**Background**

Packing lines for bagged and boxed goods still rely on people to lift single packs from a moving conveyor into trays. Our customers want a three-axis delta picking robot that hangs above the belt, keeps its tool level and needs no floor space.

**Goals**

- Working diameter 1,200 mm. Vertical stroke at least 350 mm at the centre and 100 mm at the rim.
- Rated load 5 kg, accelerated at up to 5 g (250 N at the tool) anywhere in the working space; 15 kg at most, moved slowly.
- Over a path of 25 mm up, 305 mm across and 25 mm down, and back: 130 cycles a minute with 1 kg, 100 with 5 kg.
- Repeatability 0.5 mm.
- If power fails, the load stays up. With the drives off, a person can free the arms.
- Motors and worn joints are changed with the robot in place.

**Constraints**

- 200 robots a year. Parts and labour at most 11,000 dollars, without the control cabinet.
- Fixed part inside a 1,200 mm circle and 300 mm high; whole robot at most 100 kg.
- The customer's frame has three level pads at 120 degrees. On each, two M12 bolts stand 114 mm apart with a 12 mm dowel midway. Their line passes 334 mm from the robot's axis; the dowel lies 243 mm along it. The frame is open in the middle, and services come from above.
- Grippers clamp on a 20 mm shank over 35 mm, with a 6 mm key, and take 6 bar air or vacuum through G1/8.
- 400 V three-phase, 4.5 kW of motor power.
- Dusty hall, up to 35 °C, wiped down. Nothing may drip or blow onto the goods.
- We machine, weld, cut sheet and assemble. Foundries, forges, moulders, extruders, printers, heat treaters, coaters and drive suppliers are within reach.

# The design

**What the rim asks of the arms**

1. **Links.** Each shoulder lies 222 mm from the robot's axis and each pair of platform balls 53 mm from its centre. One of the longest stretches is to the rim opposite an arm, 810 mm down: √((600 + 222 − 53)² + 810²) = 1,117 mm. A 258 mm arm and an 880 mm forearm give 1,138 mm. With an 850 mm forearm they would not reach.

2. **Force limit.** The controller holds each forearm to 700 N. A pair then loads its shoulder with 2 × 700 × 0.258 = 361 N m. A 320 mm arm would need 448 N m, above the 420 N m peak of the reducer size that fits the housing and the price.

3. **Two parallel rods per arm**, 110 mm apart, keep the platform level without a wrist drive. A fourth, rotating axis isn't asked for, so the tool shank is keyed and fixed.

**A drive that lies down**

4. **Layout.** Motor and reducer lie in line along each shoulder axis, in a closed pod beside the arm. From output face to motor end they measure 337 mm, so upright they would break the 300 mm height limit.

5. **Motor and ratio.** Three bought 1.5 kW servos use the 4.5 kW. A two-stage 35:1 planetary reducer gives 4.8 × 35 × 0.94 = 158 N m in open air, or 120 N m continuous at the 76% I allow in a closed pod. Peak is limited to 420 N m and speed is 3,000 × 6 / 35 = 514 degrees a second.
   - At 25:1 the motor's 14.3 N m peak gives only 336 N m, short of 361.
   - A direct drive needs 158 / 4.8 = 33 times the motor torque, which neither pod nor price allows.

6. **Holding.** The motor's 8 N m brake holds 280 N m at the arm. Fifteen kilograms and 2 kg for the platform and half the forearms, all on one level arm, ask 17 × 9.81 × 0.258 = 43 N m; the rods' lean at the rim adds to that, so holding there has to be tested.

7. **Overhung arm.** Two angular-contact bearings in the reducer carry the arm, so there is no outer support. With 1,400 N square to the shaft the nearer one sees about 1,400 × 84.5 / 21 = 5.6 kN. Rods swung sideways add a tilting moment of up to 1,400 × sin 43° × 0.258 = 246 N m. The reducer's supplier must confirm both. Eight M8 12.9 screws hold 600 N m by friction; eight M6 hold the case to 690.

**Heat without a fan**

8. A fan would blow dust over the goods. The casting is the heat sink instead. A sprung wedge and a shoe, faced with graphite foil, join the motor's underside to the pod's floor. At full continuous load the three drives lose 3 × 142 = 426 W. At an estimated 13.8 W/K the casting reaches 66 °C in a 35 °C hall. With 7 W/K from frame to casting, the motor frame stands near 83 °C.

**One base that is frame, housing and heat sink**

9. The base is sand-cast in A356 with 10 mm walls and heat-treated to T6, then machined. A billet for it would weigh 1.03 × 1.03 × 0.203 × 2,700 = 580 kg, for a base of some 35 kg with its covers. A weldment needs many joints sealed and straightened before boring. At 200 a year a pattern and core box serve the cost aim better.

**Joints that run dry at 43 degrees**

10. The balls swing up to 43 degrees, more than ordinary rod ends allow. Universal joints usually run in greased bearings, here right over the goods. I use 16 mm hardened balls in acetal-lined half sockets. At 700 N the mean pressure is 700 / (π × 8² / 2) = 7 MPa. Cup and liner reach past the ball's centre, so the rod's pull bears on the sphere.

11. Near each end of a rod pair, a 150 N spring between two bent yokes pulls the sockets onto their balls. The yokes pivot on the lines between the balls, so the spring's length stays constant.

12. The forearms are bought carbon tubes, 18 × 15 mm and 95 g each. Aluminium tubes of that size weigh 165 g; six would add 0.42 kg to the 2.8 kg or so of platform, forearms and spring links.

**Making at 200 a year**

- Arms, platform, adapters, shoes and wedges: milled 6061 plate. They need no dies, and the related bores in arm and adapter are cut in one set-up.
- Seal rings and ball studs: turned 420 stainless, hardened where they run, then ground.
- Sockets and elbow axles: turned 7075. Tool shank: turned 303. Pod caps, tool collar and nut: turned 6061. Liners: turned acetal.
- Yokes: laser-cut and bent 304. Lid and connector plate: laser-cut 5052.
- Yoke bushes: moulded acetal, since 4,800 a year pay for a mould.

**Services from above**

- Three power, three encoder and one brake feed-through stand on a bare plate, which also carries the earth. The power and encoder leads are clipped to the base's floor, and no lead crosses a moving joint.
- An 8 mm tube runs from lid to belly. The gripper's coiled hose hangs from there to the bored shank.
- A breather in one pod's roof evens out the housing's pressure. Its vents open under a hood that ends 4.5 mm above the roof, or dust and wiping water would settle on its membrane. A relief valve limits the pressure if the tube comes off.
- With a key switch set at the cabinet, one recessed button in the belly releases all three brakes. A timer on the brake board makes it do so in short pulses, or the load would drop on whoever presses; their length is to be set in a test with 15 kg.

**Assembly and service**

1. Fit the belly's fittings, brake board and earth straps to the base.
2. Build each drive on the bench, slide it in from the pod's rear and screw it to the front wall. Then fit shoe, wedge and spring.
3. Press in the seal; add the seal ring with its dowel, then the arm. Close the pod with its cap.
4. Clip the leads, fit the lid, mate the plugs under the raised connector plate and screw it down.
5. Build the platform. Bond the rods in a fixture and pin the spring links to the first of each pair. Press the sockets over the liners, then pin the links to the second rods.
6. Set each arm level with a 13 mm gauge pin through its web into the pod.

To change a motor, support the platform, since the brake leaves with the motor. Take off the cap and heat bridge, free the leads, loosen the shaft clamp through the roof port and undo the four flange screws. The reducer stays. To change a liner, spread a rod pair by 12 mm.

**Check against the brief**

- Diameter 1,200 mm: met. Stroke: met, 430 mm at the centre and 130 mm at the rim.
- 5 kg at 5 g everywhere: missed. By estimate it holds to the rim at the top and to radius 520 mm at the bottom of the working cylinder; in the corner beyond, it falls to 2.6 g. Longer links would help, at the cost of torque. Arm and forearm must grow until the corner holds 5 g; the lengths have to be worked out, and an arm over 420 / (2 × 700) = 0.3 m needs a larger reducer.
- 15 kg moved slowly: to be tested.
- Cycle rates: to be tested. Estimates are 110 N m rms for 1 kg at 150 cycles and 105 for 5 kg at 120, against the present limit of 120. At the 130 and 100 cycles asked, the present links need about 110 × (130 / 150)² = 83 and 105 × (100 / 120)² = 73, which leaves room for a lower limit.
- Repeatability: to be tested. Gear play of 3 arcmin is 0.23 mm at the elbow. It grows at the tool where two legs are nearly stretched; by how much has to be worked out, and more than 0.5 mm calls for reducers with less play. At the force limit the tool may also spring an estimated 3.7 mm at the rim, so it must settle before a pick.
- Fixed part: met, 1,027 mm circle and 246 mm high with lifting eyes. Mass: met, about 80 kg.
- Shank (39 mm free), seat for the gripper's key and G1/8: met. Frame pads: the holes match, but whether all three dowels enter together is to be tested. At 66 °C the base also outgrows a frame at 35 °C by 413 × 31 × 21.5 × 10⁻⁶ = 0.28 mm at each dowel, and the round holes have no play. They must become slots that point to the robot's axis.
- 400 V and 4.5 kW: met.
- 35 °C hall: to be tested. The casting is too hot to hold, so each pod cap bears a hot-surface triangle. A lower limit on the drives' continuous torque must keep it from burning hands; its value has to be worked out for the cycles asked. Dust and wiping: to be tested at the seals and gaskets.
- No drips: to be tested. The ball joints are dry, but one lip seal at each shoulder keeps the reducer's grease in; if it weeps, a second lip or a catch tray must be added. No blown air: met in normal running, without a fan; if the air tube leaks, a little escapes through the breather, which stands in a pod's roof because in the belly it would blow at the goods. If the tube comes off, the relief valve in the lid passes 1,650 l/min, so the supply needs a flow fuse that shuts it.
- Load held without power: to be tested. Arms freed by hand: to be tested, since the brake pulses must also let a person lift the platform. The release needs the cabinet's 24 V, so a 1.2 Ah battery there backs it, and a trapped person can be freed in a power cut too: three 12 W brakes draw 3 × 12 / 24 = 1.5 A, and ten minutes take 0.25 Ah.
- Service in place: to be timed on a frame.
- 200 a year: not shown. The processes need little tooling, but the hours per robot have to be worked out.
- Cost: not costed. Parts and labour have to be priced against the 11,000 dollars before release. The cast base, stock reducers and absence of a fan serve it.
- End stops: missing, there are no buffers. Only the controller keeps the forearms 19 mm off the pods and the platform inside its space. Each arm needs buffered stops on the base, sized for full speed and peak torque; poses that these can't bar need safety-rated limits in the drives.

**Not yet in the model that follows**

- Needed before release: stops and limits, torque limit, longer links, dowel slots, flow fuse.

design.py (build123d, millimetres) builds the pieces and their assembly, and ends with product, the parts list, where each made piece names the folder of its shop programs. Its other words: bodies: what moves as one, the first standing still; joins: how the copies of a body hold; joints: a tree, each at 0 in the pose drawn; loops: pins that close a linkage; couples: gears, screws, belts and cables; cables: drawn only; order: each copy with the way it comes from, and how far; show: about six seconds of the product at work; stands: false if it is held, hung or bolted down; mounted: what a wall, door or bench holds; carries: the load of its use; yearly: how many are made in a year; spec: the ratings, loads, sizes and flows of such a product; drives: what moves each axis; tools: tool points with their payload; tolerances: datums, sizes and fits that matter, by piece. Part 1 of 3:

FILE: design.py
"""Three-arm delta picking robot for packaging lines: 1,200 mm working diameter, 5 kg rated."""
import functools
import math

from build123d import *


# Frames. Leg: x outward along the arm, z up, origin on the robot's axis at shoulder height.
# Drive: z along a shoulder's axis from the arm's middle plane into the pod, x outward, y up.
# Bridge, within a drive's: x rearward from the motor's flange, z down from the motor's underside.

# ---- Axes and links
SHOULDER_R = 222
ARM_L = 258
ROD_L = 880
ROD_GAP = 110
PLATFORM_R = 53
LEGS = (90, 210, 330)  # azimuth of each arm
RAISED = (13, 13, 21)
UP_LIMIT, DOWN_LIMIT = 52, 115  # each shoulder's range
# The controller keeps the platform in this cylinder, and in a cone under it that ends 1,110 deep; depths are under the shoulders.
WORK_D, WORK_TOP, WORK_BOTTOM = 1200, 680, 810  # at the top the forearms clear the pods by 19, or 6 degrees of arm
# It also keeps each forearm's force under this limit. The rated 5 kg, with the platform and the forearms, then get 5 g out to the rim
# at the top and to radius 520 at the bottom; in the corner beyond, where two legs are nearly stretched, that falls to 2.6 g.
ROD_FORCE_LIMIT = 700  # N

# ---- Base casting
WALL = 10
DRAFT = 1
TOP, BELLY = 110, -55
POD_R, POD_FRONT, POD_REAR, POD_EDGE, POD_RIM = 92.5, 44, 382, 3, 3
EAR_OUT, EAR_UNDER, EAR_CORNER, EAR_ROOT = 350, 74, 12, 4
# The ceiling bolts are M12 8.8, set with threadlocker at 45 N m (21 kN), each on a heavy washer DIN 7349 13 x 30 x 6. It bridges the slot
# and bears on 310 mm2: 68 MPa, where the casting yields at 165. The drives' reactions and the weight pull a bolt with 1.2 kN at most.
EAR_LAND_R, EAR_LAND = 318, 76  # milled under each ear from that radius out, so that the whole washer lies flat
EAR_HOLE_R, EAR_MIDDLE, EAR_PITCH, EAR_SLOT, EAR_DOWEL_D, EAR_SINK_D = 334, 243, 114, (32, 14), 12, 22
BAY_R, BAY_LEAN, BAY_CORNER = 142, 10, 20  # the wall behind each arm
BAY_BEND, BAY_FLARE, BAY_BEND_R = 70, 20.5, 200
BELLY_EDGE, BELLY_BLEND, ROOM_FILLET, REAR_FILLET = 6, 6, 6, 2.2
DOME_R, DOME_SAG = 132, 8
PORT_R, PORT_ANGLE, PORT_D, PORT_SEAT_D, PORT_SEAT_DEEP = 154, 35, 16, 34, 5
PLUG_PITCH, FITTING_PITCH = 1.5, 1  # M16 for a screw plug or the breather, and for the air fitting and the button
PORT_BOSS_D, PORT_BOSS_H, PORT_RING_T = 38, 18, 1.5
FRONT_WALL_IN, REAR_WALL_IN = 62, 360
SEAT, SEAT_D, SEAL_BORE = 68, 146, 100  # the reducer's seat and pilot bore
SADDLE, SADDLE_ANGLE, SADDLE_RAMP = (135, 277), 80, 20  # bored in the pod's floor; takes the motor's heat from the shoe
PIN_HOLE_DEEP = 10  # of the blind holes for the reducer's dowel and the mastering pin
SEAL_LEAD_END, SEAL_LEAD_ANGLE = 47, 14  # the taper that guides the lip seal in from the front
CAP_BORE, LEAD_IN = 160, 1
CAP_MOUTH_D, CAP_MOUTH_END, CAP_LEAD_ANGLE = 163, 371, 30  # lets the O-ring pass the set screw's hole untouched
CAP_SCREW_AT, CAP_SCREW_THREAD_TOP = 375, 95  # outside the O-ring
HATCH_D = 250
LID_SCREW_R, LID_SCREWS, LID_BOSS_D, LID_BOSS_UNDER = 137, 9, 20, 90
FLOOR_BOSS_D, FLOOR_BOSS_TOP = 14, -39
BOARD_W, BOARD_T, BOARD_CORNER, BOARD_PITCH = 100, 1.6, 4, 76
POWER_CLIP, ENCODER_CLIP = (105, -40), (105, -80)  # radius and angle of each leg's clip screws
EARTH_BOSS_R, EARTH_BOSS_ANGLES = 85, (10, 250)  # for the straps from lid and connector plate

# ---- Tapped holes: pitch of each size, and how far the drill runs past the thread
PITCH = {3: 0.5, 4: 0.7, 5: 0.8, 6: 1, 8: 1.25}
TAP_DRILL = {3: 2.5, 4: 3.3, 5: 4.2, 6: 5, 8: 6.8}
RUN_OUT = 3  # pitches
DRILL_POINT, JIG_POINT = 140, 118  # carbide drills on the machines, HSS ones in the jigs
CLEARANCE = {3: 3.4, 4: 4.5, 5: 5.5, 6: 6.6, 8: 9}
HEAD = {3: (5.5, 2.5), 4: (7, 3), 5: (8.5, 4), 6: (10, 5), 8: (13, 6)}  # ISO 4762: head diameter, key
BUTTON_HEAD = {4: (7.6, 2.2, 2.5), 5: (9.5, 2.75, 3)}  # ISO 7380: head diameter, height, key
WASHER_T = {4: 0.8, 6: 1.6, 8: 1.6}  # ISO 7089
SEAT_THREAD, LID_THREAD, FLOOR_THREAD, EARTH_THREAD = 15, 12, 9, 13

# ---- Pod cap
CAP_D, CAP_T, CAP_EDGE = 181, 3, 0.5
CAP_SPIGOT_D, CAP_SPIGOT_L, CAP_INSIDE_D, CAP_FLOOR = 159.85, 20, 144, 1
CAP_RING, CAP_CORD, CAP_RING_AT, CAP_RING_GROOVE_W, CAP_RING_GROOVE_D = 155, 3, 15, 4, 155.2  # squeezed 20%
CAP_PRY_W, CAP_PRY_GAP = 3, 0.8  # a step under the rim for a blade
CAP_LOCK_GROOVE_W, CAP_LOCK_GROOVE_D, CAP_SCREW_L = 6.5, 154, 16
HEAT_LABEL_SIDE, HEAT_LABEL_T, HEAT_LABEL_CORNER = 100, 0.2, 3

# ---- Reducer, two planetary stages with a flange output
RATIO_1, RATIO_2 = 7, 5
OUT_FACE, OUT_D, OUT_JOURNAL = 31, 63, 65
HUB_SCREW_R, HUB_SCREWS, HUB_DOWEL_D, DOWEL_L = 25, 8, 6, 20
CASE_NOSE, CASE_FLANGE_D, CASE_FLANGE_T, CASE_D, CASE_REAR = 55, 138, 12, 104, 140
CASE_SCREW_R, CASE_SCREWS, CASE_DOWEL_D = 62, 8, 8
SEAT_DOWEL_HOLE_D = CASE_DOWEL_D + 0.2  # so that pilot and dowel go into the pod's seat together by hand
CASE_SPIGOT_D, CASE_SPIGOT_L, ADAPTER_SCREW_R = 56, 4, 36
OUT_BEARING, OUT_BEARINGS_AT = (65, 90, 13), (57, 78)  # 71913, angular contact, back to back
RING_GEAR_D, STAGE_2, STAGE_1, GEARS_END = 84, (96, 110), (116, 125), 127
IN_BEARING, IN_BEARING_AT = (25, 42, 9), 133  # 6905
CLAMP_D, CLAMP_AT, CLAMP_W, CLAMP_SCREW_OFF, CLAMP_SLIT = 44, 168, 18, 15, 1.5
OUT_THREAD, CASE_THREAD, DOWEL_DEEP = 16, 12, 8
TOOTH_GAP = 0.3

# ---- Motor adapter
ADAPTER_L, ADAPTER_CORNER_D, ADAPTER_WALL, ADAPTER_ROOM_D, ADAPTER_KEYHOLE_D, ADAPTER_THREAD = 45, 136, 10, 86, 12, 18
FOOT_GAP = 0.1  # the drive slides in on the adapter's foot, which hangs so far clear of the saddle once the reducer is screwed down

# ---- Servo motor with a 100 mm flange
MOTOR_W, MOTOR_L, MOTOR_FLANGE_T, MOTOR_PILOT_D, MOTOR_PILOT_L, MOTOR_SCREW_R = 100, 183, 10, 95, 3, 57.5
MOTOR_SHAFT_D, MOTOR_SHAFT_L = 19, 40
MOTOR_FACE = CASE_REAR + ADAPTER_L
STATOR_D, STATOR_BORE, STATOR = 90, 50, (32, 96)
FRONT_BEARING, FRONT_BEARING_AT, REAR_BEARING, REAR_BEARING_AT = (20, 47, 14), 3, (15, 35, 11), 111  # 6204, 6202
BRAKE_D, BRAKE = 80, (124, 150)
FRAME_END, ENCODER_D, ENCODER = 156, 48, (156, 176)
POWER_OUTLET, BRAKE_OUTLET, ENCODER_OUTLET = (0, 63, 90), (-59, 9, 125), (-59, -9, 165)  # mouths, which face the flange
POWER_PLUG, SIGNAL_PLUG = (21, 45), (15, 36)  # diameter, length
PLUG_NOSE = 8
MOTOR_RATED, MOTOR_RPM, GEAR_EFFICIENCY, REDUCER_PEAK = 4.8, 3000, 0.94, 420  # the drives limit the motors' 14.3 N m to the reducer's peak
POD_DERATING = 0.76  # the share of its open-air torque that a motor gives without end in its closed pod

# ---- Heat bridge: a shoe in the pod's saddle, and a sprung wedge between it and the motor's frame, under the stator
BRIDGE_W, BRIDGE_ANGLE, SHOE_L = 70, 8, 90
WEDGE_TIP, WEDGE_TIP_T, WEDGE_END, WEDGE_LUG_AT, WEDGE_LUG_W, WEDGE_LUG_H = 10, 3, 106, 96, 20, 28
FOIL_T, FOIL_L = 0.2, 80  # graphite, on all three faces that pass heat
BRIDGE_SCREW_R, BRIDGE_SCREW_L, BRIDGE_HOLE_D, BRIDGE_THREAD = 72, 140, 7, 22
WEDGE_SPRING_D, WEDGE_SPRING_WIRE, WEDGE_SPRING_FREE, WEDGE_SPRING_FITTED = 10, 1.6, 26, 18  # 150 N, which the wedge turns into 440 N on each foil

# ---- Output seal and its running ring
SEAL_D, SEAL_W = 80, 10
RING_END, RING_SPIGOT_D, RING_SPIGOT_L, RING_LEAD = 54.5, 32, 4, 1.5
HUB_DOWEL_PRESS, HUB_DOWEL_BAND = 0.03, 0.02  # the h6 dowel is tight in the ring, and slides into the H7 holes of the reducer's flange and the arm
RING_BORE = OUT_D + 0.1  # so that bore and dowel go onto the flange together by hand

# ---- Upper arm
ARM_W, HUB_R, HUB_BORE, HUB_FLOOR_T = 50, 39, 71, 9
KNEE_TOP, KNEE_UNDER, KNEE_R, TIP_R = (203, 53), (200, 9), 20, 13
RIM, RIB, POCKET_R, POCKET_FLOOR_R = 5, (195, 203), 4.5, 3
POCKET_ROOT_R = 12  # on the pod's side, where the lower rim carries its load into the hub
WEB = (-1, 9)  # lies off centre, toward the pod
WEB_HOLE_D, MASTER_HOLE = 13, 1  # the second hole of the top row is reamed: a 13 mm gauge pin through it and into the pod sets the arm level
WEB_ROWS = (((52, 77, 103, 130, 163), 24, 3.5), ((65, 92, 119, 146, 183), 9, 8.5), ((53, 80, 107, 133, 165), -13, 14.5))  # places, first height, slope
TIP_HOLES = [(219, 21), (237, 12)]
AXLE_D, AXLE_L, AXLE_HEAD_D, AXLE_PRESS = 20, 78, 22, 0.04  # a ground seat, set into the warmed arm

# ---- Ball joint
BALL_D, STUD_NECK_D, STUD_COLLAR_D, STUD_FLATS = 16, 8, 14, 12
STUD_NECK_R, STUD_COLLAR, STUD_THREAD_L, STUD_RELIEF, STUD_RELIEF_R = 2, (11, 16), 14, (6.4, 2.5), 1  # M8
STUD_HOLE_THREAD = 16
SOCKET_HEAD_D, SOCKET_NECK_D, SOCKET_D, SOCKET_L, SOCKET_TAPER_END, SOCKET_EDGE = 24, 19, 22, 67, 32, 1
SOCKET_NECK_R = 3  # blends the head into the neck, where the rod's pull bends the cup's wall
SOCKET_FLAT, SOCKET_FLAT_END, SOCKET_FLAT_R = 2.2, 32, 3  # the cup reaches so far past the ball's centre
LINER_D, LINER_BAND, LINER_PRESS, LINER_PLAY, LINER_VENT_D = 20, 2, 0.1, 0.14, 7  # the play closes to 0.04 as the socket is pressed over the liner
LINER_WRAP, LINER_LEAD = 1.3, 0.3  # the seat follows the ball so far past its equator, so that the rod's force can't ride it out to the mouth
TUBE_D, TUBE_BORE, TUBE_IN, GLUE_GAP = 18, 15, 20, 0.2
TUBE_END_PLAY = 0.5  # so that the bonding fixture, not the saw, sets a rod's length

# ---- Spring link
PIVOT_AT, PIVOT_D, PIVOT_L, PIVOT_SWELL = 40, 4, 36, 0.08
YOKE_T, YOKE_H, YOKE_INSIDE, YOKE_REACH, YOKE_NOSE, YOKE_BEND_R, YOKE_HOLE_D = 2, 16, 30, 30, 18, 2, 7.25
BUSH_D, BUSH_NECK_D, BUSH_BORE, BUSH_FLANGE_L, BUSH_NECK_L = 13, 7, 4.25, 3.8, 2.5
BUSH_WALL = 1.4  # the flange is cored out to this
SPRING_D, SPRING_WIRE, SPRING_COILS = 15, 2.5, 11  # the active turns
SPRING_PLUG_D, SPRING_PLUG_L = 15.4, 6.5  # screwed into each end and tapped M5
SPRING_FITTED, SPRING_FREE = ROD_GAP - 2 * YOKE_REACH, 43  # from nose to nose; it pulls with 150 N

# ---- Platform and tool stub
PLATFORM_T, BAR_W, BAR_CHAMFER, WAIST_R, WAIST_FILLET, PLATFORM_BORE = 20, 18, 3, 33, 6, 28
COLLAR_D, COLLAR_T, COLLAR_SPIGOT_L, COLLAR_SCREW_R, COLLAR_SCREWS, COLLAR_THREAD = 58, 17, 5, 20.5, 6, 10
STUB_D, STUB_END, STUB_SHOULDER_D, STUB_SHOULDER_T, STUB_TOP_D, STUB_TOP = 20, -73, 32, 7, 14, 40
STUB_PIN_D, STUB_PIN_DEEP, STUB_PIN_ANGLE = 4, 4, -70  # two holes in the shoulder, for a hook spanner
STUB_THREAD, STUB_PITCH, STUB_RELIEF = (9, 20), 1.5, (17.6, 3)  # M20 x 1.5
STUB_BORE, AIR_PORT_D, AIR_PORT_PITCH, AIR_PORT_L = 8.8, 9.73, 0.907, 8  # G1/8 at both ends
KEY_W, KEY_L, KEY_SEAT, KEY_WAY = 6, 14, 3.5, 2.8  # DIN 6885
TOOL_KEY_AT, TOOL_KEY_L, STUB_KEY_AT = -51, 20, -17
NUT_D, NUT_T, NUT_PIN_D, NUT_PIN_R = 46, 9, 4, 17

# ---- Lid and connector plate
LID_D, LID_T, LID_WINDOW_D, LID_FITTINGS_R, EYE_R = 296, 5, 130, 104, 110
SPACER, SPACER_HOLE_D = (8, 14, 1), 14.5  # DIN 988
GASKET_T, GASKET_SET = 1.5, SPACER[2]  # closed-cell EPDM, squeezed by a third until the spacer round each screw bears
BONDED_SEAL, BONDED_SEAL_T = {4: (4.5, 7), 6: (6.7, 11), 8: (8.7, 14)}, 1  # bore, outside
PLATE_D, PLATE_T, PLATE_SCREW_R, PLATE_SCREWS = 176, 3, 77, 6
POWER_SOCKET, ENCODER_SOCKET = (42, 215), (46, 155)  # radius and angle in each leg
EYE_ANGLE, AIR_ANGLE, HOLDER_ANGLE, FUSE_ANGLE, EARTH_ANGLE = -50, 160, 130, 100, 10
PLATE_EARTH = (24, 248)  # radius and angle of the plate's own earth stud
M23_THREAD, M12_THREAD, HOLDER_THREAD, FUSE_THREAD, PANEL_PLAY = 25, 16, 22, 12, 0.5
SOCKET_KEY_FLAT, SOCKET_PLAY = 0.8, 0.3  # a flat on each feed-through's thread keeps it from turning in its D-hole
FLANGE_W, FLANGE_T, FLANGE_RING_GAP, FLANGE_CORD, FLANGE_GROOVE = 4.5, 3, 1, 1.5, (2.1, 1.15)  # the O-ring is squeezed 23% when the flange's metal bears
# A breather in a pod's roof keeps the housing within 0.01 bar of the hall as it warms and cools. If the air tube comes off at 6 bar,
# the relief valve in the lid passes its 1,650 l/min at 0.2 bar: 400 N on a pod's cap, whose set screw bears 4 kN.
RELIEF_AT, RELIEF_THREAD, RELIEF_BORE, RELIEF_H, RELIEF_TAIL, RELIEF_WINDOW = (106, 270), 25, 19, 14, 12, (10, 6)
BREATHER_BORE, BREATHER_VENT_D, BREATHER_VENT_AT = 6, 3, 12
BREATHER_FLATS, BREATHER_RIM, BREATHER_TOP = 24, 8, 18  # heights above its seat; the hood's rim hangs 4.5 above the roof
LID_Z = TOP + GASKET_SET
PLATE_Z = LID_Z + LID_T + GASKET_SET
BRAKE_HEADER, BUTTON_HEADER, BACKUP_HEADER, CELL_HEADER, HEADER_H = (29, -60), (29, 240), (43, -100), (43, 100), 10  # on the brake board
SOCKET_TAIL, BUTTON_TAIL, HOLDER_TAIL, FUSE_TAIL, FITTING_TAIL, PANEL_NUT_T = 18, 30, 54, 36, 26, 3
AIR_TUBE_D, AIR_TUBE_IN, FITTING_HEAD = 8, 14, (19, 4)  # flats, height
CELL_L, CELL_D = 50.3, 14.3  # IEC size AA
EYE_NUT, EARTH_NUT = (13, 6.8), (10, 5.2)  # ISO 4032: flats, height
POWER_CABLE_D, ENCODER_CABLE_D, BRAKE_CABLE_D, CLIP_T, CLIP_W, CLIP_HEADING = 10, 6, 4.5, 1.2, 10, 135
LUG_T, LUG_END, LUG_BARREL_D, LOCK_WASHER_T, TOOTHED_WASHER_T = 1, 26, 5.6, 1.6, 0.7

LOW, HIGH = (Align.CENTER, Align.CENTER, Align.MIN), (Align.CENTER, Align.CENTER, Align.MAX)
DRIVE = Plane(origin=(SHOULDER_R, 0, 0), x_dir=(1, 0, 0), z_dir=(0, -1, 0))
BRIDGE = Plane(origin=(0, -MOTOR_W / 2, MOTOR_FACE), x_dir=(0, 0, 1), z_dir=(0, -1, 0))
THIRDS = (0, 120, 240)
FLIP = Rot(180, 0, 0)


def tan(degrees):
    return math.tan(math.radians(degrees))


def polar(radius, degrees):
    return radius * math.cos(math.radians(degrees)), radius * math.sin(math.radians(degrees))


def circle_of(radius, count, start=0):
    return [polar(radius, start + 360 * k / count) for k in range(count)]


def in_each_leg(radius, angle):
    return circle_of(radius, 3, angle)


def half_section(*points):
    """A closed outline of (radius, z) points for a revolve; a third number is the radius of an arc that ends there."""
    with BuildSketch(Plane.XZ) as sketch:
        with BuildLine():
            for a, b in zip(points, (*points[1:], points[0])):
                RadiusArc(a[:2], b[:2], b[2]) if len(b) > 2 else Line(a[:2], b[:2])
        make_face()
    return sketch.sketch


def drilled(d, depth, angle=DRILL_POINT):
    """Half section of a blind hole that runs down from z = 0 and ends in the drill's point."""
    return half_section((0, 0), (d / 2, 0), (d / 2, -depth), (0, -depth - d / 2 / tan(angle / 2)))


@functools.cache
def tapped_hole(d, thread):
    """A blind tapped hole that runs down from z = 0."""
    with BuildPart() as hole:
        revolve(drilled(TAP_DRILL[d], thread + RUN_OUT * PITCH[d]), Axis.Z)
        Cylinder(d / 2, thread, align=HIGH)
    return hole.part


# ================================================================ Base

CASE_HOLES = circle_of(CASE_SCREW_R, CASE_SCREWS, 180 / CASE_SCREWS)
CASE_DOWEL = (CASE_SCREW_R, 0)
WEB_HOLES = [(x, first + (x - xs[0]) * tan(slope)) for xs, first, slope in WEB_ROWS for x in xs] + TIP_HOLES
MASTER_PIN = WEB_HOLES[MASTER_HOLE]  # its hole in the pod's front face
LID_HOLES = circle_of(LID_SCREW_R, LID_SCREWS)
BOARD_HOLES = [(i * BOARD_PITCH / 2, j * BOARD_PITCH / 2) for i, j in ((1, 1), (-1, 1), (-1, -1), (1, -1))]
CLIP_HOLES = in_each_leg(*POWER_CLIP) + in_each_leg(*ENCODER_CLIP)
EARTH_HOLES = [polar(EARTH_BOSS_R, angle) for angle in EARTH_BOSS_ANGLES]
PORTS = SPARE_PORT, AIR_PORT, BUTTON_PORT = in_each_leg(PORT_R, PORT_ANGLE)
KEY_PORTS = [tuple(Vector(SHOULDER_R + CLAMP_SCREW_OFF, -CLAMP_AT).rotate(Axis.Z, turn))[:2] for turn in THIRDS]  # in the roofs, over the clamp screws
SEAL_MOUTH = POD_FRONT - 2
SEAL_MOUTH_D = SEAL_BORE + 2 * (SEAL_LEAD_END - SEAL_MOUTH) * tan(SEAL_LEAD_ANGLE)
EAR_HOLES = [(EAR_HOLE_R, -EAR_MIDDLE + side * EAR_PITCH / 2) for side in (1, -1)]


def pod_section(radius, top, ear=False):
    """The pod's U, with draft on its sides, in the drive's frame."""
    x, y = polar(radius, -DRAFT)
    side = lambda height: x + (height - y) * tan(DRAFT)
    tip = EAR_OUT - SHOULDER_R
    outer = [(side(EAR_UNDER), EAR_UNDER), (tip, EAR_UNDER), (tip + (top - EAR_UNDER) * tan(DRAFT), top)] if ear else [(side(top), top)]
    with BuildSketch() as sketch:
        with BuildLine():
            Polyline((x, y), *outer, (-side(top), top), (-x, y))
            ThreePointArc((-x, y), (0, -radius), (x, y))
        make_face()
        if ear:
            fillet(sketch.vertices().sort_by_distance((side(EAR_UNDER), EAR_UNDER, 0))[0], EAR_ROOT)
    return sketch.sketch


@functools.cache
def bay(wall=0, front=POD_FRONT):
    """The open bay that an arm swings in: the pod's front face, the leaning wall behind the hub and its flare."""
    low, high, far = -POD_R - WALL, TOP + 3 * WALL, 2 * EAR_OUT
    lean = Vector(tan(BAY_LEAN), tan(DRAFT), 1)
    r, t = BAY_R - wall + (low - BELLY) * lean.X, -front + low * lean.Y
    bend = BAY_BEND + wall * tan(BAY_FLARE / 2)
    with BuildPart() as cut:
        with BuildSketch(Plane.XY.offset(low)):
            Polygon((r, t), (far, t), (far, far), (r + (far - bend) * tan(BAY_FLARE), far), (r, bend), align=None)
        extrude(amount=(high - low) * lean.length, dir=lean.normalized())
        upright = cut.edges().filter_by(lambda e: abs((e % 0).Z) > 0.9).sort_by_distance((0, 0, 0))
        fillet(upright[0], BAY_CORNER + wall)
        fillet(cut.edges().sort_by_distance((BAY_R - wall, bend, BELLY))[0], BAY_BEND_R + wall)
    return cut.part


def web(low, high, wall, front, rear):
    """The three-pointed middle of the base, which ends inside the pods."""
    inside = SHOULDER_R - POD_R / 4
    with BuildPart() as middle:
        with BuildSketch(Plane.XY.offset(low)):
            Circle(POD_REAR + POD_R)
            for turn in THIRDS:
                with Locations(Rot(0, 0, turn)):
                    with Locations((inside, -front + WALL)):
                        Rectangle(POD_REAR, 2 * POD_REAR, align=(Align.MIN, Align.MAX), mode=Mode.SUBTRACT)
                    with Locations((0, -rear)):
                        Rectangle(POD_REAR, POD_REAR, align=(Align.MIN, Align.MAX), mode=Mode.SUBTRACT)
        extrude(amount=high - low)
        with PolarLocations(0, 3):
            add(bay(wall, front), mode=Mode.SUBTRACT)
    return middle.part.solids().sort_by(SortBy.VOLUME)[-1]


def dome(z, r=DOME_R):
    """Half section of the belly's dome, hanging from height z."""
    return half_section((0, z + 1), (r, z + 1), (r, z), (0, z - DOME_SAG, (r**2 + DOME_SAG**2) / (2 * DOME_SAG)))


def on_a_bay(edge, *sizes):
    return any(bay(*sizes).distance_to((edge @ 0.5).rotate(Axis.Z, turn)) < 0.01 for turn in THIRDS)


@functools.cache
def base_skin(top=TOP):
    """The outside of the base as one solid."""
    inner_side, halfway = SHOULDER_R - POD_R, POD_REAR / 2
    with BuildPart() as middle:
        add(web(BELLY, top, 0, POD_FRONT, POD_REAR - POD_EDGE))
        fillet(middle.faces().sort_by(Axis.Z)[0].edges().filter_by(on_a_bay), BELLY_EDGE)
    with BuildPart() as pod:
        extrude(DRIVE * pod_section(POD_R, top, ear=True), POD_REAR, dir=DRIVE.z_dir)
        barrel = pod.part
        add(middle.part)
        split(bisect_by=Plane.XZ.offset(halfway))
        seam = [e for e in pod.edges() if barrel.distance_to(e @ 0.5) < 0.01 and middle.part.distance_to(e @ 0.5) < 0.01]
        fillet([e for e in seam if e.center().X < BAY_R + WALL and e.center().Y < -halfway - 1 and e.center().Z < top - 1], BELLY_BLEND)
        split(bisect_by=Plane.YZ.offset(inner_side - WALL))
        extrude(pod.faces().sort_by(Axis.Y)[-1], halfway - POD_FRONT + POD_EDGE)
        with Locations((BAY_R + 2, 0, 0)):  # the belly's rounded edge shows beside the front face
            Box(POD_R, halfway, POD_REAR, align=(Align.MAX, Align.CENTER, Align.CENTER), mode=Mode.SUBTRACT)
        add(bay(), mode=Mode.SUBTRACT)
        fillet(pod.edges().filter_by(lambda e: abs((e % 0).Z) > 0.9 and e.center().X > EAR_OUT - 1), EAR_CORNER)
    with BuildPart() as skin:
        add(middle.part)
        with PolarLocations(0, 3):
            add(pod.part)
        revolve(dome(BELLY), Axis.Z)
        rims = [skin.edges().sort_by_distance(Vector(SHOULDER_R, -POD_FRONT, -POD_R).rotate(Axis.Z, turn))[0] for turn in THIRDS]
        fillet(rims, POD_RIM)  # round each pod's front face and on along its ear
    return skin.part


@functools.cache
def base_room(stock=0):
    """The hollow inside the base, less its bosses; stock is left on the reducers' seats and the saddles."""
    ceiling, floor = TOP - WALL, BELLY + WALL
    bore, root = CAP_BORE / 2, POD_R - WALL / 2
    ramp = lambda r: [(r, SADDLE[0] - (r - bore) / tan(SADDLE_RAMP)), (r, SADDLE[1] + (r - bore) / tan(SADDLE_RAMP))]
    with BuildPart() as saddle:
        revolve(Rot(0, 0, -90 - SADDLE_ANGLE / 2) * half_section(*ramp(root), *ramp(bore - stock)[::-1]), Axis.Z, SADDLE_ANGLE)
    with BuildPart() as pod:
        extrude(DRIVE.offset(FRONT_WALL_IN) * pod_section(POD_R - WALL, ceiling), REAR_WALL_IN - FRONT_WALL_IN, dir=DRIVE.z_dir)
        fillet(pod.edges().filter_by(lambda e: e.center().Y > 1 - REAR_WALL_IN and (e.center().Z > ceiling - 1 or e.center().Y > -SEAT)), ROOM_FILLET)
        fillet(pod.faces().sort_by(Axis.Y)[0].edges(), REAR_FILLET)
    with BuildPart() as room:
        add(web(floor, ceiling, WALL, FRONT_WALL_IN + ROOM_FILLET, REAR_WALL_IN - ROOM_FILLET))
        fillet(room.edges().filter_by(lambda e: abs((e % 0).Z) < 0.1 and on_a_bay(e, WALL, FRONT_WALL_IN + ROOM_FILLET)), ROOM_FILLET)
        with PolarLocations(0, 3):
            add(pod.part)
        revolve(dome(floor, DOME_R - WALL), Axis.Z)
        with PolarLocations(0, 3):
            add([DRIVE.offset(POD_FRONT + WALL) * Solid.make_cylinder(SEAT_D / 2, SEAT + stock - POD_FRONT - WALL), DRIVE * saddle.part], mode=Mode.SUBTRACT)
        for places, d, z0, z1 in (
            (LID_HOLES, LID_BOSS_D, LID_BOSS_UNDER, ceiling + 1),
            (PORTS, PORT_BOSS_D, BELLY, BELLY + PORT_BOSS_H),
            (KEY_PORTS, PORT_BOSS_D, TOP - PORT_BOSS_H, TOP),
            ([*BOARD_HOLES, *CLIP_HOLES, *EARTH_HOLES], FLOOR_BOSS_D, BELLY, FLOOR_BOSS_TOP + stock / 2),
        ):
            with Locations(*[(x, y, z0) for x, y in places]):
                Cylinder(d / 2, z1 - z0, align=LOW, mode=Mode.SUBTRACT)
    return room.part


def ear_slots():
    with BuildSketch() as sketch:
        with Locations(*EAR_HOLES):
            SlotOverall(*EAR_SLOT, rotation=90)
    return sketch.sketch


def make_base():
    with BuildPart() as slots:
        extrude(Plane.XY.offset(EAR_LAND) * ear_slots(), TOP - EAR_LAND)
    with BuildPart() as machined:  # what is cut away at one pod
        revolve(half_section((0, SEAL_MOUTH), (SEAL_MOUTH_D / 2, SEAL_MOUTH), (SEAL_BORE / 2, SEAL_LEAD_END), (SEAL_BORE / 2, SEAT - LEAD_IN), (SEAL_BORE / 2 + LEAD_IN, SEAT), (SEAT_D / 2, SEAT),
                             (SEAT_D / 2, REAR_WALL_IN - 1), (CAP_BORE / 2, REAR_WALL_IN - 1), (CAP_BORE / 2, CAP_MOUTH_END - LEAD_IN / tan(CAP_LEAD_ANGLE)),
                             (CAP_BORE / 2 + LEAD_IN, CAP_MOUTH_END), (CAP_MOUTH_D / 2, CAP_MOUTH_END), (CAP_MOUTH_D / 2, POD_REAR), (0, POD_REAR)), Axis.Z)
        with Locations(Plane.XY.offset(SEAT)), Locations(*CASE_HOLES):
            add(tapped_hole(6, SEAT_THREAD))
        revolve(Pos(*CASE_DOWEL, SEAT) * drilled(SEAT_DOWEL_HOLE_D, PIN_HOLE_DEEP, JIG_POINT), Axis((*CASE_DOWEL, 0), (0, 0, 1)))
        revolve(Pos(*MASTER_PIN, POD_FRONT - 1) * FLIP * drilled(WEB_HOLE_D, PIN_HOLE_DEEP + 1, JIG_POINT), Axis((*MASTER_PIN, 0), (0, 0, 1)))
        with Locations(Location((0, TOP, CAP_SCREW_AT), (-90, 0, 0))):
            Cylinder(CLEARANCE[6] / 2, TOP - CAP_SCREW_THREAD_TOP, align=HIGH)
            Cylinder(3, TOP - SEAT_D / 2, align=HIGH)
    with BuildPart() as base:
        add(base_skin())
        add(base_room(), mode=Mode.SUBTRACT)
        with Locations((0, 0, TOP)):
            Cylinder(HATCH_D / 2, WALL + 1, align=HIGH, mode=Mode.SUBTRACT)
        with PolarLocations(0, 3):
            add(DRIVE * machined.part, mode=Mode.SUBTRACT)
            with Locations((EAR_LAND_R, 0, EAR_LAND)):
                Box(POD_R / 2, POD_REAR + WALL, WALL, align=(Align.MIN, Align.MAX, Align.MAX), mode=Mode.SUBTRACT)
            add(slots.part, mode=Mode.SUBTRACT)
            with Locations(Pos(EAR_HOLE_R, -EAR_MIDDLE, EAR_LAND) * FLIP):
                CounterSinkHole(EAR_DOWEL_D / 2, EAR_SINK_D / 2, TOP - EAR_LAND, 90)
        with Locations(*[Pos(x, y, BELLY) * FLIP for x, y in PORTS], *[Pos(x, y, TOP) for x, y in KEY_PORTS]):
            Cylinder(PORT_D / 2, PORT_BOSS_H, align=HIGH, mode=Mode.SUBTRACT)
            Cylinder(PORT_SEAT_D / 2, 2 * PORT_SEAT_DEEP, mode=Mode.SUBTRACT)
        for places, z, d, thread in ((LID_HOLES, TOP, 6, LID_THREAD), (BOARD_HOLES, FLOOR_BOSS_TOP, 3, FLOOR_THREAD), (CLIP_HOLES, FLOOR_BOSS_TOP, 4, FLOOR_THREAD), (EARTH_HOLES, FLOOR_BOSS_TOP, 6, EARTH_THREAD)):
            with Locations(*[(x, y, z) for x, y in places]):
                add(tapped_hole(d, thread), mode=Mode.SUBTRACT)
    return base.part


def cap_outside():
    """The cap's outline from its face to the spigot's end; z = 0 lies on the pod's rear face."""
    r, spigot, lock = CAP_D / 2, CAP_SPIGOT_D / 2, CAP_SCREW_AT - POD_REAR
    groove = lambda at, w, d: [(spigot, at + w / 2), (d / 2, at + w / 2), (d / 2, at - w / 2), (spigot, at - w / 2)]
    return [(r - CAP_EDGE, CAP_T), (r, CAP_T - CAP_EDGE), (r, CAP_PRY_GAP), (r - CAP_PRY_W, CAP_PRY_GAP), (r - CAP_PRY_W, 0), (spigot, 0),
            *groove(lock, CAP_LOCK_GROOVE_W, CAP_LOCK_GROOVE_D), *groove(-CAP_RING_AT, CAP_RING_GROOVE_W, CAP_RING_GROOVE_D), (spigot, LEAD_IN - CAP_SPIGOT_L), (spigot - LEAD_IN, -CAP_SPIGOT_L)]


def make_pod_cap():
    with BuildPart() as cap:
        revolve(half_section((0, CAP_T), *cap_outside(), (CAP_INSIDE_D / 2, -CAP_SPIGOT_L), (CAP_INSIDE_D / 2, -CAP_FLOOR), (0, -CAP_FLOOR)), Axis.Z)
    return cap.part


def make_heat_label():
    """A warning triangle that points up."""
    with BuildPart() as label:
        with BuildSketch() as triangle:
            RegularPolygon(HEAT_LABEL_SIDE / math.sqrt(3), 3, rotation=90)
            fillet(triangle.vertices(), HEAT_LABEL_CORNER)
        extrude(amount=HEAT_LABEL_T)
    return label.part


def o_ring(bore, cord):
    with BuildPart() as ring:
        Torus((bore + cord) / 2, cord / 2)
    return ring.part


# ================================================================ Standard parts


def cap_screw(d, length):
    """ISO 4762."""
    head, key = HEAD[d]
    with BuildPart() as screw:
        revolve(half_section((0, d), (0.45 * head, d), (head / 2, 0.9 * d), (head / 2, 0), (d / 2, 0), (d / 2, 0.1 * d - length), (0.4 * d, -length), (0, -length)), Axis.Z)
        with BuildSketch(Plane.XY.offset(d)):
            RegularPolygon(key / 2, 6, major_radius=False)
        extrude(amount=-0.55 * d, mode=Mode.SUBTRACT)
    return screw.part


def washer(bore, outside, thickness):
    with BuildPart() as ring:
        Cylinder(outside / 2, thickness, align=LOW)
        Hole(bore / 2)
    return ring.part


def make_lock_washer():
    """DIN 127 B M6, pressed flat."""
    with BuildPart() as ring:
        add(washer(6.1, 11.8, LOCK_WASHER_T))
        with Locations(Location((4.5, 0, LOCK_WASHER_T / 2), (30, 0, 0))):
            Box(6, 0.4, 4 * LOCK_WASHER_T, mode=Mode.SUBTRACT)
    return ring.part


def nut(d, flats, height):
    with BuildPart() as hexagon:
        with BuildSketch():
            RegularPolygon(flats / 2, 6, major_radius=False)
            Circle(d / 2, mode=Mode.SUBTRACT)
        extrude(amount=height)
    return hexagon.part


def dowel(d, length):
    """ISO 8734."""
    with BuildPart() as pin:
        Cylinder(d / 2, length, align=LOW)
        chamfer(pin.edges().filter_by(GeomType.CIRCLE), d / 10)
    return pin.part


def make_pivot_pin():
    """ISO 8742: three grooves swell the middle third."""
    with BuildPart() as pin:
        add(dowel(PIVOT_D, PIVOT_L))
        with Locations((0, 0, PIVOT_L / 2)):
            Cylinder((PIVOT_D + PIVOT_SWELL) / 2, PIVOT_L / 3)
            with PolarLocations(PIVOT_D / 2, 3):
                Box(0.4, 0.4, PIVOT_L / 3, rotation=(0, 0, 45), mode=Mode.SUBTRACT)
    return pin.part


def make_cap_set_screw():
    with BuildPart() as screw:
        Cylinder(3, CAP_SCREW_L, align=HIGH)
        chamfer(screw.edges().group_by(Axis.Z)[0], 0.6)
        with BuildSketch():
            RegularPolygon(1.5, 6, major_radius=False)
        extrude(amount=-4, mode=Mode.SUBTRACT)
    return screw.part


def button_screw(d, length):
    """ISO 7380."""
    head, height, key = BUTTON_HEAD[d]
    with BuildPart() as screw:
        revolve(half_section((0, height), (0.62 * key, height), (head / 2, 0.16 * height, d), (head / 2, 0), (d / 2, 0), (d / 2, d / 8 - length), (0.39 * d, -length), (0, -length)), Axis.Z)
        with BuildSketch(Plane.XY.offset(height)):
            RegularPolygon(key / 2, 6, major_radius=False)
        extrude(amount=-0.35 * d, mode=Mode.SUBTRACT)
    return screw.part


def make_port_plug():
    """DIN 908 M16 x 1.5."""
    with BuildPart() as plug:
        revolve(half_section((0, 3), (10, 3), (10.5, 2.5), (10.5, 0), (6.8, 0), (6.8, -2.25), (PORT_D / 2, -2.25), (PORT_D / 2, -11), (7, -12), (0, -12)), Axis.Z)
        with BuildSketch(Plane.XY.offset(3)):
            RegularPolygon(4, 6, major_radius=False)
        extrude(amount=-7.5, mode=Mode.SUBTRACT)
    return plug.part


def make_breather():
    """A screw plug with a membrane at its inner end; its bore opens sideways under a hooded hexagon head."""
    neck = PORT_D / 2 - 1
    with BuildPart() as breather:
        with BuildSketch(Plane.XY.offset(BREATHER_RIM)):
            RegularPolygon(BREATHER_FLATS / 2, 6, major_radius=False)
        extrude(amount=BREATHER_TOP - BREATHER_RIM)
        with Locations((0, 0, BREATHER_RIM)):
            Cylinder(BREATHER_FLATS / 2 - 2, BREATHER_TOP - 3 - BREATHER_RIM, align=LOW, mode=Mode.SUBTRACT)
        revolve(half_section((0, BREATHER_TOP - 2), (neck, BREATHER_TOP - 2), (neck, 3), (10.5, 3), (10.5, 0), (6.8, 0), (6.8, -2.25), (PORT_D / 2, -2.25), (PORT_D / 2, -11), (7, -12), (0, -12)), Axis.Z)
        with Locations((0, 0, -11.5)):
            Cylinder(BREATHER_BORE / 2, BREATHER_VENT_AT + 11.5, align=LOW, mode=Mode.SUBTRACT)
        with Locations(Location((0, 0, BREATHER_VENT_AT), (90, 0, 0))):
            Cylinder(BREATHER_VENT_D / 2, 2 * neck + 2, mode=Mode.SUBTRACT)
    return breather.part


def make_eye_bolt():
    """DIN 580 M8."""
    with BuildPart() as bolt:
        revolve(half_section((0, 6), (2.2, 6), (10, 2.7), (10, 0), (4, 0), (4, -12.3), (3.3, -13), (0, -13)), Axis.Z)
        with Locations(Location((0, 0, 18.2), (90, 0, 0))):
            Torus(14, 4)
    return bolt.part


def make_stub_key():
    """DIN 6885 A."""
    with BuildPart() as key:
        with BuildSketch():
            SlotOverall(KEY_L, KEY_W)
        extrude(amount=KEY_W)
        chamfer(key.edges().filter_by(Plane.XY), 0.3)
    return key.part


def make_shaft_seal():
    """DIN 3760 type A; the air side lies on z = 0."""
    r, h, w = SEAL_D / 2, (SEAL_BORE - SEAL_D) / 2, SEAL_W
    ring = [(0.93, 0), (1, 0.1), (1, 0.9), (0.93, 1), (0.76, 1), (0.72, 0.95), (0.72, 0.28)]
    lip = [(0.3, 0.28), (0.25, 0.42), (0.3, 0.56), (0.3, 0.76), (0.36, 0.8), (0.36, 0.88), (0.3, 0.95), (0.23, 0.95), (0, 0.72), (0.2, 0.28), (0.22, 0)]
    with BuildPart() as seal:
        revolve(half_section(*[(r + a * h, b * w) for a, b in ring + lip]), Axis.Z)
    return seal.part


def inner_ring(bore, outside, width):
    with BuildPart() as ring:
        Cylinder(bore / 2 + (outside - bore) / 7, width, align=LOW)
        Hole(bore / 2)
        with Locations((0, 0, width / 2)):
            Torus((bore + outside) / 4, (outside - bore) / 7 + 0.03, mode=Mode.SUBTRACT)
    return ring.part


def outer_ring(bore, outside, width):
    """With its row of balls."""
    with BuildPart() as ring:
        Cylinder(outside / 2, width, align=LOW)
        Hole(outside / 2 - (outside - bore) / 7)
        with Locations((0, 0, width / 2)):
            Torus((bore + outside) / 4, (outside - bore) / 7)
    return ring.part


# ================================================================ Drive unit

HUB_HOLES = circle_of(HUB_SCREW_R, HUB_SCREWS)
HUB_DOWEL = polar(HUB_SCREW_R, 180 + 180 / HUB_SCREWS)
HUB_DOWEL_AT = (ARM_W / 2 + OUT_FACE - DOWEL_L) / 2  # it stands out alike on both sides of the seal ring's floor, and doesn't bottom in the flange
RING_DOWEL_HOLE_D = HUB_DOWEL_D - HUB_DOWEL_PRESS
ADAPTER_HOLES = circle_of(ADAPTER_SCREW_R, 4)
MOTOR_HOLES = circle_of(MOTOR_SCREW_R, 4, 45)
CLAMP_SCREW = Location((CLAMP_SCREW_OFF, 6, CLAMP_AT), (-90, 0, 0))


def planets(stage, ratio, count):
    """A stage's planets at their pitch diameter, as a sketch."""
    sun = RING_GEAR_D / (ratio - 1)
    with BuildSketch(Plane.XY.offset(stage[1])) as sketch:
        with PolarLocations((RING_GEAR_D + sun) / 4, count):
            Circle((RING_GEAR_D - sun) / 4 - TOOTH_GAP)
    return sketch.sketch


def make_reducer_case():
    pilot, seat, rear = SEAL_BORE / 2 - 0.02, OUT_BEARING[1] / 2, CASE_REAR + CASE_SPIGOT_L
    first, second = OUT_BEARINGS_AT
    with BuildPart() as case:
        revolve(half_section(
            (seat - 3, CASE_NOSE), (pilot - 0.5, CASE_NOSE), (pilot, CASE_NOSE + 0.5), (pilot, SEAT), (CASE_FLANGE_D / 2, SEAT), (CASE_FLANGE_D / 2, SEAT + CASE_FLANGE_T),
            (CASE_D / 2, SEAT + CASE_FLANGE_T), (CASE_D / 2, CASE_REAR), (CASE_SPIGOT_D / 2 - 0.02, CASE_REAR), (CASE_SPIGOT_D / 2 - 0.02, rear), (IN_BEARING[1] / 2 - 2, rear),
            (IN_BEARING[1] / 2 - 2, IN_BEARING_AT + IN_BEARING[2]), (IN_BEARING[1] / 2, IN_BEARING_AT + IN_BEARING[2]), (IN_BEARING[1] / 2, GEARS_END), (RING_GEAR_D / 2, GEARS_END),
            (RING_GEAR_D / 2, second + OUT_BEARING[2]), (seat, second + OUT_BEARING[2]), (seat, second), (seat - 3, second), (seat - 3, first + OUT_BEARING[2]),
            (seat, first + OUT_BEARING[2]), (seat, first), (seat - 3, first)), Axis.Z)
        with Locations(*[(x, y, SEAT) for x, y in CASE_HOLES]):
            Cylinder(CLEARANCE[6] / 2, CASE_FLANGE_T, align=LOW, mode=Mode.SUBTRACT)
        with Locations((*CASE_DOWEL, SEAT)):
            Cylinder(CASE_DOWEL_D / 2, CASE_FLANGE_T, align=LOW, mode=Mode.SUBTRACT)
        with Locations(*[(x, y, CASE_REAR) for x, y in ADAPTER_HOLES]):
            Cylinder(3, CASE_THREAD, align=HIGH, mode=Mode.SUBTRACT)
    return case.part


def make_reducer_output():
    r, shoulder, disc = OUT_D / 2 - 0.02, OUT_BEARINGS_AT[1] + OUT_BEARING[2], STAGE_2[0] - 0.5
    with BuildPart() as output:
        revolve(half_section((0, OUT_FACE + 6), (OUT_D / 4, OUT_FACE + 6), (OUT_D / 4, OUT_FACE), (r - 0.5, OUT_FACE), (r, OUT_FACE + 0.5), (r, CASE_NOSE), (OUT_JOURNAL / 2, CASE_NOSE),
                             (OUT_JOURNAL / 2, shoulder), (OUT_JOURNAL / 2 + 3, shoulder), (OUT_JOURNAL / 2 + 3, disc), (5.03, disc), (5.03, shoulder - 4), (0, shoulder - 4)), Axis.Z)
        extrude(planets(STAGE_2, RATIO_2, 4), disc - STAGE_2[1], dir=(0, 0, 1))
        with Locations(*[(x, y, OUT_FACE) for x, y in HUB_HOLES]):
            Cylinder(4, OUT_THREAD, align=LOW, mode=Mode.SUBTRACT)
        with Locations((*HUB_DOWEL, OUT_FACE)):
            Cylinder(HUB_DOWEL_D / 2, DOWEL_DEEP, align=LOW, mode=Mode.SUBTRACT)
    return output.part


def make_reducer_carrier():
    """The first stage's carrier, with the second stage's sun."""
    sun, disc = RING_GEAR_D / (RATIO_2 - 1) / 2, (STAGE_2[1] + 1, STAGE_1[0] - 0.5)
    with BuildPart() as carrier:
        revolve(half_section((0, STAGE_2[0] - 8.9), (5, STAGE_2[0] - 8.9), (5, STAGE_2[0]), (sun, STAGE_2[0]), (sun, disc[0]), (RING_GEAR_D / 2 - 5, disc[0]), (RING_GEAR_D / 2 - 5, disc[1]), (0, disc[1])), Axis.Z)
        extrude(planets(STAGE_1, RATIO_1, 3), disc[1] - STAGE_1[1], dir=(0, 0, 1))
    return carrier.part


def make_reducer_input():
    """The first sun on its shaft, with the slit hub that clamps the motor's shaft."""
    sun, shaft, hub = RING_GEAR_D / (RATIO_1 - 1) / 2, IN_BEARING[0] / 2, (CLAMP_AT - CLAMP_W / 2, CLAMP_AT + CLAMP_W / 2)
    floor, neck = MOTOR_FACE - MOTOR_SHAFT_L - 1, STAGE_1[1] + 1
    with BuildPart() as pinion:
        revolve(half_section((0, STAGE_1[0] - 0.4), (sun, STAGE_1[0] - 0.4), (sun, neck), (shaft, neck), (shaft, hub[0]), (CLAMP_D / 2, hub[0]), (CLAMP_D / 2, hub[1]),
                             (MOTOR_SHAFT_D / 2 + 0.5, hub[1]), (MOTOR_SHAFT_D / 2, hub[1] - 0.5), (MOTOR_SHAFT_D / 2, floor), (0, floor)), Axis.Z)
        with Locations((0, 0, hub[1])):
            Box(CLAMP_D, CLAMP_SLIT, CLAMP_W + 8, align=(Align.MIN, Align.CENTER, Align.MAX), mode=Mode.SUBTRACT)
        with Locations(CLAMP_SCREW):
            Cylinder(3, CLAMP_D, align=HIGH, mode=Mode.SUBTRACT)
            Cylinder(CLEARANCE[6] / 2, CLAMP_SCREW.position.Y, align=HIGH, mode=Mode.SUBTRACT)
            Cylinder(5.5, CLAMP_D, align=LOW, mode=Mode.SUBTRACT)
    return pinion.part


def flange_outline():
    """The motor's square, with its corners turned off so that it passes the pod's opening."""
    with BuildSketch() as sketch:
        Rectangle(MOTOR_W, MOTOR_W)
        Circle(ADAPTER_CORNER_D / 2, mode=Mode.INTERSECT)
    return sketch.sketch


FOOT_HOLES = [(x, y) for x, y in CASE_HOLES if y < -MOTOR_W / 2]  # the two lowest reducer screws pass through the foot


def adapter_outline():
    """The motor's square, with a foot over the pod's saddle."""
    with BuildSketch() as sketch:
        Rectangle(MOTOR_W, CAP_BORE, align=(Align.CENTER, Align.MAX))
        Circle(CAP_BORE / 2 - FOOT_GAP, mode=Mode.INTERSECT)
        add(flange_outline())
    return sketch.sketch

def make_motor_adapter():
    """z = 0 lies on the reducer."""
    step = ADAPTER_L - MOTOR_PILOT_L - 1
    with BuildPart() as adapter:
        extrude(adapter_outline(), ADAPTER_L)
        revolve(half_section((0, 0), (CASE_SPIGOT_D / 2 + 0.5, 0), (CASE_SPIGOT_D / 2, 0.5), (CASE_SPIGOT_D / 2, ADAPTER_WALL), (ADAPTER_ROOM_D / 2, ADAPTER_WALL), (ADAPTER_ROOM_D / 2, step),
                             (MOTOR_PILOT_D / 2, step), (MOTOR_PILOT_D / 2, ADAPTER_L - 0.5), (MOTOR_PILOT_D / 2 + 0.5, ADAPTER_L), (0, ADAPTER_L)), Axis.Z, mode=Mode.SUBTRACT)
        with Locations(*ADAPTER_HOLES):
            Cylinder(CLEARANCE[6] / 2, ADAPTER_WALL, align=LOW, mode=Mode.SUBTRACT)
        with Locations(*FOOT_HOLES):
            Cylinder(ADAPTER_KEYHOLE_D / 2, ADAPTER_L, align=LOW, mode=Mode.SUBTRACT)
        with Locations(*[(x, y, ADAPTER_L) for x, y in MOTOR_HOLES]):
            add(tapped_hole(8, ADAPTER_THREAD), mode=Mode.SUBTRACT)
        with Locations((0, -BRIDGE_SCREW_R, ADAPTER_L)):
            add(tapped_hole(6, BRIDGE_THREAD), mode=Mode.SUBTRACT)
        with Locations(Location((CLAMP_SCREW_OFF, 0, CLAMP_AT - CASE_REAR), (-90, 0, 0))):  # for the clamp screw's key
            Cylinder(ADAPTER_KEYHOLE_D / 2, MOTOR_W, align=LOW, mode=Mode.SUBTRACT)
    return adapter.part


RAMP = Location((WEDGE_TIP, 0, FOIL_T + WEDGE_TIP_T), (0, -BRIDGE_ANGLE, 0))  # the wedge's sloping face, from its tip
BRIDGE_SCREW = Location((0, 0, BRIDGE_SCREW_R - MOTOR_W / 2), (0, 90, 0))
SHOE_R = CAP_BORE / 2 - FOIL_T


def shoe_section(radius):
    """The bridge's width between the motor's underside and a circle about the motor's axis."""
    with BuildSketch(Plane.YZ) as sketch:
        Rectangle(BRIDGE_W, radius, align=(Align.CENTER, Align.MIN))
        with Locations((0, -MOTOR_W / 2)):
            Circle(radius, mode=Mode.INTERSECT)
    return sketch.sketch


def make_heat_shoe():
    """In the bridge's frame: it lies in the saddle and butts against the adapter's foot."""
    with BuildPart() as shoe:
        extrude(shoe_section(SHOE_R), SHOE_L, dir=(1, 0, 0))
        split(bisect_by=Plane(RAMP).offset(FOIL_T))
        with Locations(BRIDGE_SCREW):
            Hole(BRIDGE_HOLE_D / 2)
    return shoe.part


def wedge_lug():
    """The lug's outline on the ramp; it runs on past the wedge's end."""
    with BuildSketch(Plane(RAMP)) as sketch:
        with Locations((WEDGE_LUG_AT - WEDGE_TIP, 0)):
            Rectangle(WEDGE_LUG_W, WEDGE_LUG_W, align=(Align.MIN, Align.CENTER))
    return sketch.sketch


def make_heat_wedge():
    """In the bridge's frame: the spring bears on its lug, and drives it up the shoe against the motor."""
    with BuildPart() as wedge:
        with Locations((WEDGE_TIP, 0, FOIL_T)):
            Box(WEDGE_END - WEDGE_TIP, BRIDGE_W, WEDGE_LUG_H - FOIL_T, align=(Align.MIN, Align.CENTER, Align.MIN))
        with BuildSketch(Plane(RAMP)):
            Rectangle(2 * WEDGE_END, 2 * BRIDGE_W)
            add(RAMP.inverse() * wedge_lug(), mode=Mode.SUBTRACT)
        extrude(amount=WEDGE_LUG_H, mode=Mode.SUBTRACT)
        with Locations(BRIDGE_SCREW):
            Hole(BRIDGE_HOLE_D / 2)
    return wedge.part


def make_wedge_foil():
    with BuildPart() as foil:
        Box(FOIL_L, BRIDGE_W, FOIL_T, align=(Align.MIN, Align.CENTER, Align.MIN))
    return foil.part


def make_shoe_foil():
    with BuildPart() as foil:
        extrude(shoe_section(SHOE_R + FOIL_T) - shoe_section(SHOE_R), SHOE_L, dir=(1, 0, 0))
    return foil.part


def make_wedge_spring():
    return washer(WEDGE_SPRING_D - 2 * WEDGE_SPRING_WIRE, WEDGE_SPRING_D, WEDGE_SPRING_FITTED)


def motor_outline():
    """The frame's section: its corners are hollowed for the flange screws."""
    with BuildSketch() as sketch:
        add(flange_outline())
        with PolarLocations(MOTOR_SCREW_R + 10, 4, 45):
            SlotCenterToCenter(20, 17, mode=Mode.SUBTRACT)
    return sketch.sketch


def outlet(mouth, plug):
    """An angled socket on the motor's side, with a key in its mouth."""
    d = plug[0]
    with BuildPart() as block:
        with Locations(Pos(mouth) * Rot(0, 0, 90 if mouth[0] else 0)):
            with Locations((0, -2, 0)):
                Box(d + 1, d + 5, 15, align=LOW)
            Cylinder(plug_thread(plug) / 2, PLUG_NOSE + 1, align=LOW, mode=Mode.SUBTRACT)
            with Locations((0, 0, PLUG_NOSE + 1)):
                Box(1, 3, 3, align=(Align.CENTER, Align.MIN, Align.MAX))
    return block.part


def plug_thread(plug):
    return 16 if plug is POWER_PLUG else 12


def cable_plug(plug):
    """A keyed plug; its coupling nut seats on z = 0 and its lead leaves along -z."""
    (d, length), nose = plug, plug_thread(plug) / 2
    with BuildPart() as body:
        revolve(half_section((0, PLUG_NOSE), (nose - 0.5, PLUG_NOSE), (nose, PLUG_NOSE - 0.5), (nose, 0), (d / 2, 0), (d / 2, -12), (d / 2 - 1.5, -12), (d / 2 - 1.5, 10 - length), (d / 2 - 3.5, -length), (0, -length)), Axis.Z)
        with Locations((0, 0, PLUG_NOSE)):
            Cylinder(nose - 2, 4, align=HIGH, mode=Mode.SUBTRACT)
    return body.part


def make_motor_frame():
    """z = 0 is the flange's face."""
    front, rear = FRONT_BEARING_AT, REAR_BEARING_AT
    with BuildPart() as frame:
        extrude(flange_outline(), MOTOR_FLANGE_T)
        extrude(motor_outline(), FRAME_END)
        Cylinder(MOTOR_PILOT_D / 2 - 0.02, MOTOR_PILOT_L, align=HIGH)
        revolve(half_section(
            (0, -MOTOR_PILOT_L), (FRONT_BEARING[1] / 2 - 3, -MOTOR_PILOT_L), (FRONT_BEARING[1] / 2 - 3, front), (FRONT_BEARING[1] / 2, front), (FRONT_BEARING[1] / 2, front + FRONT_BEARING[2]),
            (STATOR_D / 2, front + FRONT_BEARING[2]), (STATOR_D / 2, rear), (REAR_BEARING[1] / 2, rear), (REAR_BEARING[1] / 2, rear + REAR_BEARING[2]), (REAR_BEARING[1] / 2 - 2, rear + REAR_BEARING[2]),
            (REAR_BEARING[1] / 2 - 2, BRAKE[0]), (STATOR_D / 2, BRAKE[0]), (STATOR_D / 2, BRAKE[1] + 2), (11, BRAKE[1] + 2), (11, FRAME_END), (0, FRAME_END)), Axis.Z, mode=Mode.SUBTRACT)
        with Locations(*MOTOR_HOLES):
            Cylinder(CLEARANCE[8] / 2, MOTOR_FLANGE_T, align=LOW, mode=Mode.SUBTRACT)
        add(outlet(POWER_OUTLET, POWER_PLUG))
        add(outlet(BRAKE_OUTLET, SIGNAL_PLUG))
    return frame.part


def make_motor_stator():
    """The laminations, with a coil head at each end."""
    (a, b), bore, r = STATOR, STATOR_BORE / 2, STATOR_D / 2
    with BuildPart() as stator:
        revolve(half_section((bore, a), (bore + 3, a), (bore + 3, a - 11), (r - 5, a - 11), (r - 5, a), (r, a), (r, b), (r - 5, b), (r - 5, b + 11), (bore + 3, b + 11), (bore + 3, b), (bore, b)), Axis.Z)
    return stator.part


def make_motor_rotor():
    """Shaft, magnets, brake disc and the taper for the encoder."""
    shaft, front, rear, magnets = MOTOR_SHAFT_D / 2, FRONT_BEARING[0] / 2, REAR_BEARING[0] / 2, STATOR_BORE / 2 - 0.7
    shoulder, disc = FRONT_BEARING_AT + FRONT_BEARING[2], (BRAKE[1] - 7, BRAKE[1] - 4)
    with BuildPart() as rotor:
        revolve(half_section(
            (0, -MOTOR_SHAFT_L), (shaft - 0.5, -MOTOR_SHAFT_L), (shaft, 0.5 - MOTOR_SHAFT_L), (shaft, -MOTOR_PILOT_L), (front, -MOTOR_PILOT_L), (front, shoulder), (front + 3, shoulder), (front + 3, STATOR[0]),
            (magnets, STATOR[0]), (magnets, STATOR[1]), (rear + 2, STATOR[1]), (rear + 2, REAR_BEARING_AT), (rear, REAR_BEARING_AT), (rear, disc[0]), (BRAKE_D / 2 - 9, disc[0]), (BRAKE_D / 2 - 9, disc[1]),
            (rear - 1, disc[1]), (rear - 1, FRAME_END), (4.6, FRAME_END), (3.6, ENCODER[1] - 10), (ENCODER_D / 2 - 6, ENCODER[1] - 10), (ENCODER_D / 2 - 6, ENCODER[1] - 9), (0, ENCODER[1] - 9)), Axis.Z)
    return rotor.part


def make_motor_brake():
    """Coil, spring plate and end plate, with the rotor's disc between them."""
    (a, b), r = BRAKE, BRAKE_D / 2
    with BuildPart() as brake:
        revolve(half_section((12, a), (r, a), (r, b), (12, b), (12, b - 3.85), (r - 7, b - 3.85), (r - 7, b - 7.15), (12, b - 7.15)), Axis.Z)
    return brake.part


def make_motor_encoder():
    """The encoder's body round the code disc."""
    (a, b), r = ENCODER, ENCODER_D / 2
    with BuildPart() as encoder:
        revolve(half_section((6, a), (r, a), (r, b - 6), (r - 3, b - 6), (r - 3, b - 11), (6, b - 11)), Axis.Z)
    return encoder.part


def make_motor_encoder_board():
    with BuildPart() as board:
        with Locations((0, 0, ENCODER[1] - 6)):
            Cylinder(ENCODER_D / 2, BOARD_T, align=LOW)
            Box(10, 10, BOARD_T + 1.5, align=LOW)
            with Locations((-16, 0)):
                Box(5, 14, 6, align=LOW)
    return board.part


def make_motor_cover():
    with BuildPart() as cover:
        extrude(Plane.XY.offset(FRAME_END) * motor_outline(), MOTOR_L - FRAME_END)
        with Locations((0, 0, FRAME_END)):
            Cylinder(STATOR_D / 2, MOTOR_L - FRAME_END - 3, align=LOW, mode=Mode.SUBTRACT)
        add(outlet(ENCODER_OUTLET, SIGNAL_PLUG))
    return cover.part
